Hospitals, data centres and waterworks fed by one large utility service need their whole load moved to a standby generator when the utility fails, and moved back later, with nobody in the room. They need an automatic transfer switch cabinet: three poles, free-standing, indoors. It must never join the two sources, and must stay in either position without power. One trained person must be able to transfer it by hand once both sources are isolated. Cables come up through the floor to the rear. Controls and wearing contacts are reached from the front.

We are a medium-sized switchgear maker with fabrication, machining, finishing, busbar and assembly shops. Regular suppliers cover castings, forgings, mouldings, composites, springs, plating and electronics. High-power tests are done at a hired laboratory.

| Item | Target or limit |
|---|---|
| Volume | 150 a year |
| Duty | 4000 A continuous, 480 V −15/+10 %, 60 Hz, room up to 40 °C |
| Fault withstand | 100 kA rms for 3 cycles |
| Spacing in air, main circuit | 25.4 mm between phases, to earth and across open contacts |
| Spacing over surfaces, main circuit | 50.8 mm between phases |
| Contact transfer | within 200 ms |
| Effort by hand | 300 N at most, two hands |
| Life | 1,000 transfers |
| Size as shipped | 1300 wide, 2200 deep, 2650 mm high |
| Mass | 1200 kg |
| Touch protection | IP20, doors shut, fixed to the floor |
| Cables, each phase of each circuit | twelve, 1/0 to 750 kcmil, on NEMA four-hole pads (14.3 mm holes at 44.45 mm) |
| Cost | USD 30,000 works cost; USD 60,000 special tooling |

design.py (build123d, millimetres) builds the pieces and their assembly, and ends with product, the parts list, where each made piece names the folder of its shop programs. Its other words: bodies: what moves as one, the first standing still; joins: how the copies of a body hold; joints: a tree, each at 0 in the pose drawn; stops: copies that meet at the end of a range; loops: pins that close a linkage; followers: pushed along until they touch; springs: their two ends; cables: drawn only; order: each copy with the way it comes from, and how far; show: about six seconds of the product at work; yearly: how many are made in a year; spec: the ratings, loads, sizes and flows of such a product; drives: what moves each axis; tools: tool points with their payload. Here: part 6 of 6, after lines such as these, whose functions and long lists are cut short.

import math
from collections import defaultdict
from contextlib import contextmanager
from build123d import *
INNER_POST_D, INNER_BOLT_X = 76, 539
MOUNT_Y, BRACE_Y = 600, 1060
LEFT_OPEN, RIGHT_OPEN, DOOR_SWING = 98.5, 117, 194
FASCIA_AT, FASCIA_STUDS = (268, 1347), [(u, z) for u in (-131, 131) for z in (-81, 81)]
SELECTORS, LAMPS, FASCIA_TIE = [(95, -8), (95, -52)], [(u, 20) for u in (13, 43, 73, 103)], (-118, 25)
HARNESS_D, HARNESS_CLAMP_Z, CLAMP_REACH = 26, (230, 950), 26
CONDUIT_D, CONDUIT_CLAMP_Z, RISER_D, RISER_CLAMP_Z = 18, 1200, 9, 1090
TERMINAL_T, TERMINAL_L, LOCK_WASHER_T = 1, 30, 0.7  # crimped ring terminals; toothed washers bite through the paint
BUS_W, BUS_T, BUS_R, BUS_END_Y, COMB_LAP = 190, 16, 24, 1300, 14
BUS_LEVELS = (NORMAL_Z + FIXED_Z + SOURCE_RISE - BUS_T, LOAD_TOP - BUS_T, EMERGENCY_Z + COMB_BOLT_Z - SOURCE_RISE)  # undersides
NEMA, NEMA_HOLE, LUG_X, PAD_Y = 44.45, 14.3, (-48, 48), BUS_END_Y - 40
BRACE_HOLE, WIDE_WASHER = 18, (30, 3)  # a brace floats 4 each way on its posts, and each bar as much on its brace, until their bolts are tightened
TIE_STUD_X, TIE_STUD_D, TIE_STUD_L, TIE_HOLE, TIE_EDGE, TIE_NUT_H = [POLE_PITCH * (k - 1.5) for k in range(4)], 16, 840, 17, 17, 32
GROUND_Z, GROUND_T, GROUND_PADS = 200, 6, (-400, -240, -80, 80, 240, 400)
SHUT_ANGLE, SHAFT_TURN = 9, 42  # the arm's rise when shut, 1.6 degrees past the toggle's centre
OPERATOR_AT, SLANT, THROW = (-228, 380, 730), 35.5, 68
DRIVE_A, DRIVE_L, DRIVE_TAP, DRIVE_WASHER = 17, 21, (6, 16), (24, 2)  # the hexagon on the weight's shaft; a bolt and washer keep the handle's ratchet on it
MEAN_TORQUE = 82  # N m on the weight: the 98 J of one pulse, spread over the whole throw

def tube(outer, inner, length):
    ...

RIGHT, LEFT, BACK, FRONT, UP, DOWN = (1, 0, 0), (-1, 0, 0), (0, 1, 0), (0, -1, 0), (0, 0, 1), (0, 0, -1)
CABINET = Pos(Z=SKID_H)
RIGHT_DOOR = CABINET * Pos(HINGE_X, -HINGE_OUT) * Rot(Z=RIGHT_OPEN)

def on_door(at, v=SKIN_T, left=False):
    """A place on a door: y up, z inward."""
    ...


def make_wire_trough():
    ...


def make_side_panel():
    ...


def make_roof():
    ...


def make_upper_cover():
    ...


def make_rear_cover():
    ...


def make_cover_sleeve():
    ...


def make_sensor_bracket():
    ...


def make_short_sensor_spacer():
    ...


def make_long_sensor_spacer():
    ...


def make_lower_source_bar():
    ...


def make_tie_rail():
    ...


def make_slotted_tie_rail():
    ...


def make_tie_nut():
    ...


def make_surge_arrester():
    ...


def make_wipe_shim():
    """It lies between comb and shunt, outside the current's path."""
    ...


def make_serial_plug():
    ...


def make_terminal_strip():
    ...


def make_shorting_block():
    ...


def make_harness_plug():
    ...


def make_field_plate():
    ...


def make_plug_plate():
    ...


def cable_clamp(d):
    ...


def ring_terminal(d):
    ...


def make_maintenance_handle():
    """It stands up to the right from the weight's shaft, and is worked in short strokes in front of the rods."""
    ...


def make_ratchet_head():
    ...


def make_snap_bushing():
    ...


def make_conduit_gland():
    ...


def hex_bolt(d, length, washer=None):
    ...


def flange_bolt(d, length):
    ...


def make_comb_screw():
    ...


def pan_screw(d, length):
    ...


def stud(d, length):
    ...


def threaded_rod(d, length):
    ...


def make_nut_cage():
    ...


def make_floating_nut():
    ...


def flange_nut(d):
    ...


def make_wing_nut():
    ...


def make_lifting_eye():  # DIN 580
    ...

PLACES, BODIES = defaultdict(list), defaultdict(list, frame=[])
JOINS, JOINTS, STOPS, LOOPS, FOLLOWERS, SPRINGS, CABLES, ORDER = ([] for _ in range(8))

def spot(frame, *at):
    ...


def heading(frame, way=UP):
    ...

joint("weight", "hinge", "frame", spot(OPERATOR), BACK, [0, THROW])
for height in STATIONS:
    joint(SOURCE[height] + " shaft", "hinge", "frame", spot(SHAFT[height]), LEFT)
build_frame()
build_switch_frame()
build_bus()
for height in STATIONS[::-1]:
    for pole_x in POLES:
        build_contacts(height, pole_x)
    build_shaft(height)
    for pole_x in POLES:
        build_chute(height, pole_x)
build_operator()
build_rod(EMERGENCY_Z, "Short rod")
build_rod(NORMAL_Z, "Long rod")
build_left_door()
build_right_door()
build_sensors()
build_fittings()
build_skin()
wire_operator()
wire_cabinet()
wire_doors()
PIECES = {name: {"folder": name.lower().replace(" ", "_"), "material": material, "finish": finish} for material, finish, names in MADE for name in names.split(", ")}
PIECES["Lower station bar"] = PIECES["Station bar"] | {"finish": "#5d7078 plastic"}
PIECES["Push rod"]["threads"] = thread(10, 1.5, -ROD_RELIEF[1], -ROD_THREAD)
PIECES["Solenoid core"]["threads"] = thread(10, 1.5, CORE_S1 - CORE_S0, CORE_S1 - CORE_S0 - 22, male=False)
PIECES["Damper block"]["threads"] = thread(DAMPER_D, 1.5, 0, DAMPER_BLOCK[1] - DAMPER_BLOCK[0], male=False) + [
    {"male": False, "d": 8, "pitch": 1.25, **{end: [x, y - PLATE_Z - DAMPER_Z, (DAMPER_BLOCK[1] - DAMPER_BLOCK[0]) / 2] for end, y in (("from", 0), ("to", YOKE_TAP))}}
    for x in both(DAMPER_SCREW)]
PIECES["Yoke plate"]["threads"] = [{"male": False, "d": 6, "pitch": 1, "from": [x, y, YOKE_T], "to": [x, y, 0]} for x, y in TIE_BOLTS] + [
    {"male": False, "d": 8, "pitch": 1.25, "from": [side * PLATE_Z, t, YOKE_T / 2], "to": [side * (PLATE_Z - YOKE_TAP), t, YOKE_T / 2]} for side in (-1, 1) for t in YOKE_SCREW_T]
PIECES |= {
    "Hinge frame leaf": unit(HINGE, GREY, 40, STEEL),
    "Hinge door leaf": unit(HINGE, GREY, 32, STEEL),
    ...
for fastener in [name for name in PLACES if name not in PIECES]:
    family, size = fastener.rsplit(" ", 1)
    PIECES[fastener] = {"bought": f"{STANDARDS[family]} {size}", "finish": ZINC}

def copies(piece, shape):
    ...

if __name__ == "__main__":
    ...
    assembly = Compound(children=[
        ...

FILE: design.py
        *copies("Option plug", make_harness_plug()),  # Option plug
        *copies("Sensor bracket", make_sensor_bracket()),  # Sensor bracket
        *copies("Short sensor spacer", make_short_sensor_spacer()),  # Short sensor spacer
        *copies("Long sensor spacer", make_long_sensor_spacer()),  # Long sensor spacer
        *copies("Tie rod M8x180", threaded_rod(8, 180)),  # Tie rod M8x180
        *copies("Field plate", make_field_plate()),  # Field plate
        *copies("Field strip", make_terminal_strip()),  # Field strip
        *copies("Plug plate", make_plug_plate()),  # Plug plate
        *copies("Harness plug", make_harness_plug()),  # Harness plug
        *copies("Shorting block", make_shorting_block()),  # Shorting block
        *copies("Wing nut M6", make_wing_nut()),  # Wing nut M6
        *copies("Harness clamp", cable_clamp(HARNESS_D)),  # Harness clamp
        *copies("Serial plug", make_serial_plug()),  # Serial plug
        *copies("Earth stud", stud(6, 16)),  # Earth stud
        *copies("Toothed lock washer M6", tube(11, 6.4, LOCK_WASHER_T)),  # Toothed lock washer M6
        *copies("Ring terminal M6", ring_terminal(6)),  # Ring terminal M6
        *copies("Maintenance handle", make_maintenance_handle()),  # Maintenance handle
        *copies("Roof", make_roof()),  # Roof
        *copies("Lifting eye", make_lifting_eye()),  # Lifting eye
        *copies("Side panel", make_side_panel()),  # Side panel
        *copies("Rear cover", make_rear_cover()),  # Rear cover
        *copies("Cover sleeve", make_cover_sleeve()),  # Cover sleeve
        *copies("Pan screw M6x30", pan_screw(6, 30)),  # Pan screw M6x30
        *copies("Upper cover", make_upper_cover()),  # Upper cover
        *copies("Wire trough", make_wire_trough()),  # Wire trough
        *copies("Lower source bar", make_lower_source_bar()),  # Lower source bar
        *copies("Tie rail", make_tie_rail()),  # Tie rail
        *copies("Slotted tie rail", make_slotted_tie_rail()),  # Slotted tie rail
        *copies("Tie nut", make_tie_nut()),  # Tie nut
        *copies("Surge arrester", make_surge_arrester()),  # Surge arrester
        *copies("Wipe shim", make_wipe_shim()),  # Wipe shim
        *copies("Comb screw", make_comb_screw()),  # Comb screw
        *copies("Ratchet head", make_ratchet_head()),  # Ratchet head
        *copies("Snap bushing", make_snap_bushing()),  # Snap bushing
        *copies("Conduit gland", make_conduit_gland()),  # Conduit gland
        *copies("Nut cage", make_nut_cage()),  # Nut cage
        *copies("Floating nut", make_floating_nut()),  # Floating nut
        *copies("Tie stud", threaded_rod(TIE_STUD_D, TIE_STUD_L)),  # Tie stud
        *copies("Brace bolt", hex_bolt(10, 30, WIDE_WASHER)),  # Brace bolt
        *copies("Washer bolt M6x12", hex_bolt(6, 12, DRIVE_WASHER)),  # Washer bolt M6x12
        *copies("Flange bolt M5x8", flange_bolt(5, 8)),  # Flange bolt M5x8
        *copies("Flange bolt M8x25", flange_bolt(8, 25)),  # Flange bolt M8x25
        *copies("Flange nut M8", flange_nut(8)),  # Flange nut M8
        *copies("Ring terminal M5", ring_terminal(5)),  # Ring terminal M5
        *copies("Spring pin", tube(5, 3, 24)),  # Spring pin
        *copies("Conduit clamp", cable_clamp(CONDUIT_D)),  # Conduit clamp
        *copies("Riser clamp", cable_clamp(RISER_D)),  # Riser clamp
    ])

product = {
    "name": "Automatic transfer switch, 4000 A, 480 V, three poles",
    "yearly": 150,
    "pieces": PIECES,
    "bodies": dict(BODIES),
    "joins": JOINS,
    "joints": JOINTS,
    "stops": STOPS,
    "loops": LOOPS,
    "followers": FOLLOWERS,
    "springs": SPRINGS,
    "cables": CABLES,
    "order": ORDER,
    # 3.5 kN on the core, hot and on 408 V, give 290 N m at either rest, of which the return spring takes half, and none at dead centre.
    "drives": [{"joint": "weight", "by": ["Solenoid coil-1", "Solenoid core-1"], "rated": MEAN_TORQUE, "peak": 290, "speed": 1200, "brake": False}],
    "show": [
        {"move": {"weight": THROW}, "seconds": 1.2},
        {"move": {"weight": 0}, "seconds": 1.2},
        {"move": {"left door": -LEFT_OPEN}, "seconds": 1},
        {"move": {"right door": -RIGHT_OPEN}, "seconds": 1},
        {"move": {"test selector": 45}, "seconds": 0.4},
        {"move": {"right door": 0}, "seconds": 0.8},
        {"move": {"left door": 0, "weight": THROW}, "seconds": 1},
    ],
    "spec": {
        # The fault and impulse ratings rest on sums, not on tests. IP20 holds with the doors shut and the cabinet anchored to the floor.
        "volts": 480, "amps": 4000, "hz": 60, "ka": 100, "bil_kv": 8, "watts_lost": 1500, "cooling": "AN", "ip": 20,
        "grams": 900000,
        "mates": [
            ["Source bar-2", "NEMA pad 4", spot(CABINET, LUG_X[1], PAD_Y, BUS_LEVELS[0] + BUS_T), list(UP)],
            ["Load bar-2", "NEMA pad 4", spot(CABINET, LUG_X[1], PAD_Y, BUS_LEVELS[1] + BUS_T), list(UP)],
            ["Cable lug-4", "NEMA lug 4", spot(CABINET, LUG_X[1], PAD_Y, BUS_LEVELS[0] + BUS_T), list(DOWN)],
            ["Ground bus-1", "NEMA pad 2", spot(CABINET, GROUND_PADS[3], BRACE_Y + INNER_POST_D + GROUND_T, GROUND_Z), list(BACK)],
            ["Relay rail-1", "DIN rail"], ["Relay socket-5", "DIN foot"], ["Comms module-1", "DIN foot"], ["Relay-4", "relay 8 blade"],
            ["Fascia plate-1", "22 mm hole", spot(on_door(FASCIA_AT), *SELECTORS[0]), heading(RIGHT_DOOR, FRONT)],
        ],
        "swap": {"pull": list(UP), "grip": "Chute housing-4", "release": "two screws", "live": False, "tools": True},
        "work": [{"drive": "weight", "by": "motor", "out": "normal shaft", "travel": SHAFT_TURN, "rated": 1000 * MEAN_TORQUE}],
        "loads": [{"joint": "weight", "newton_metres": 280}],
    },
}
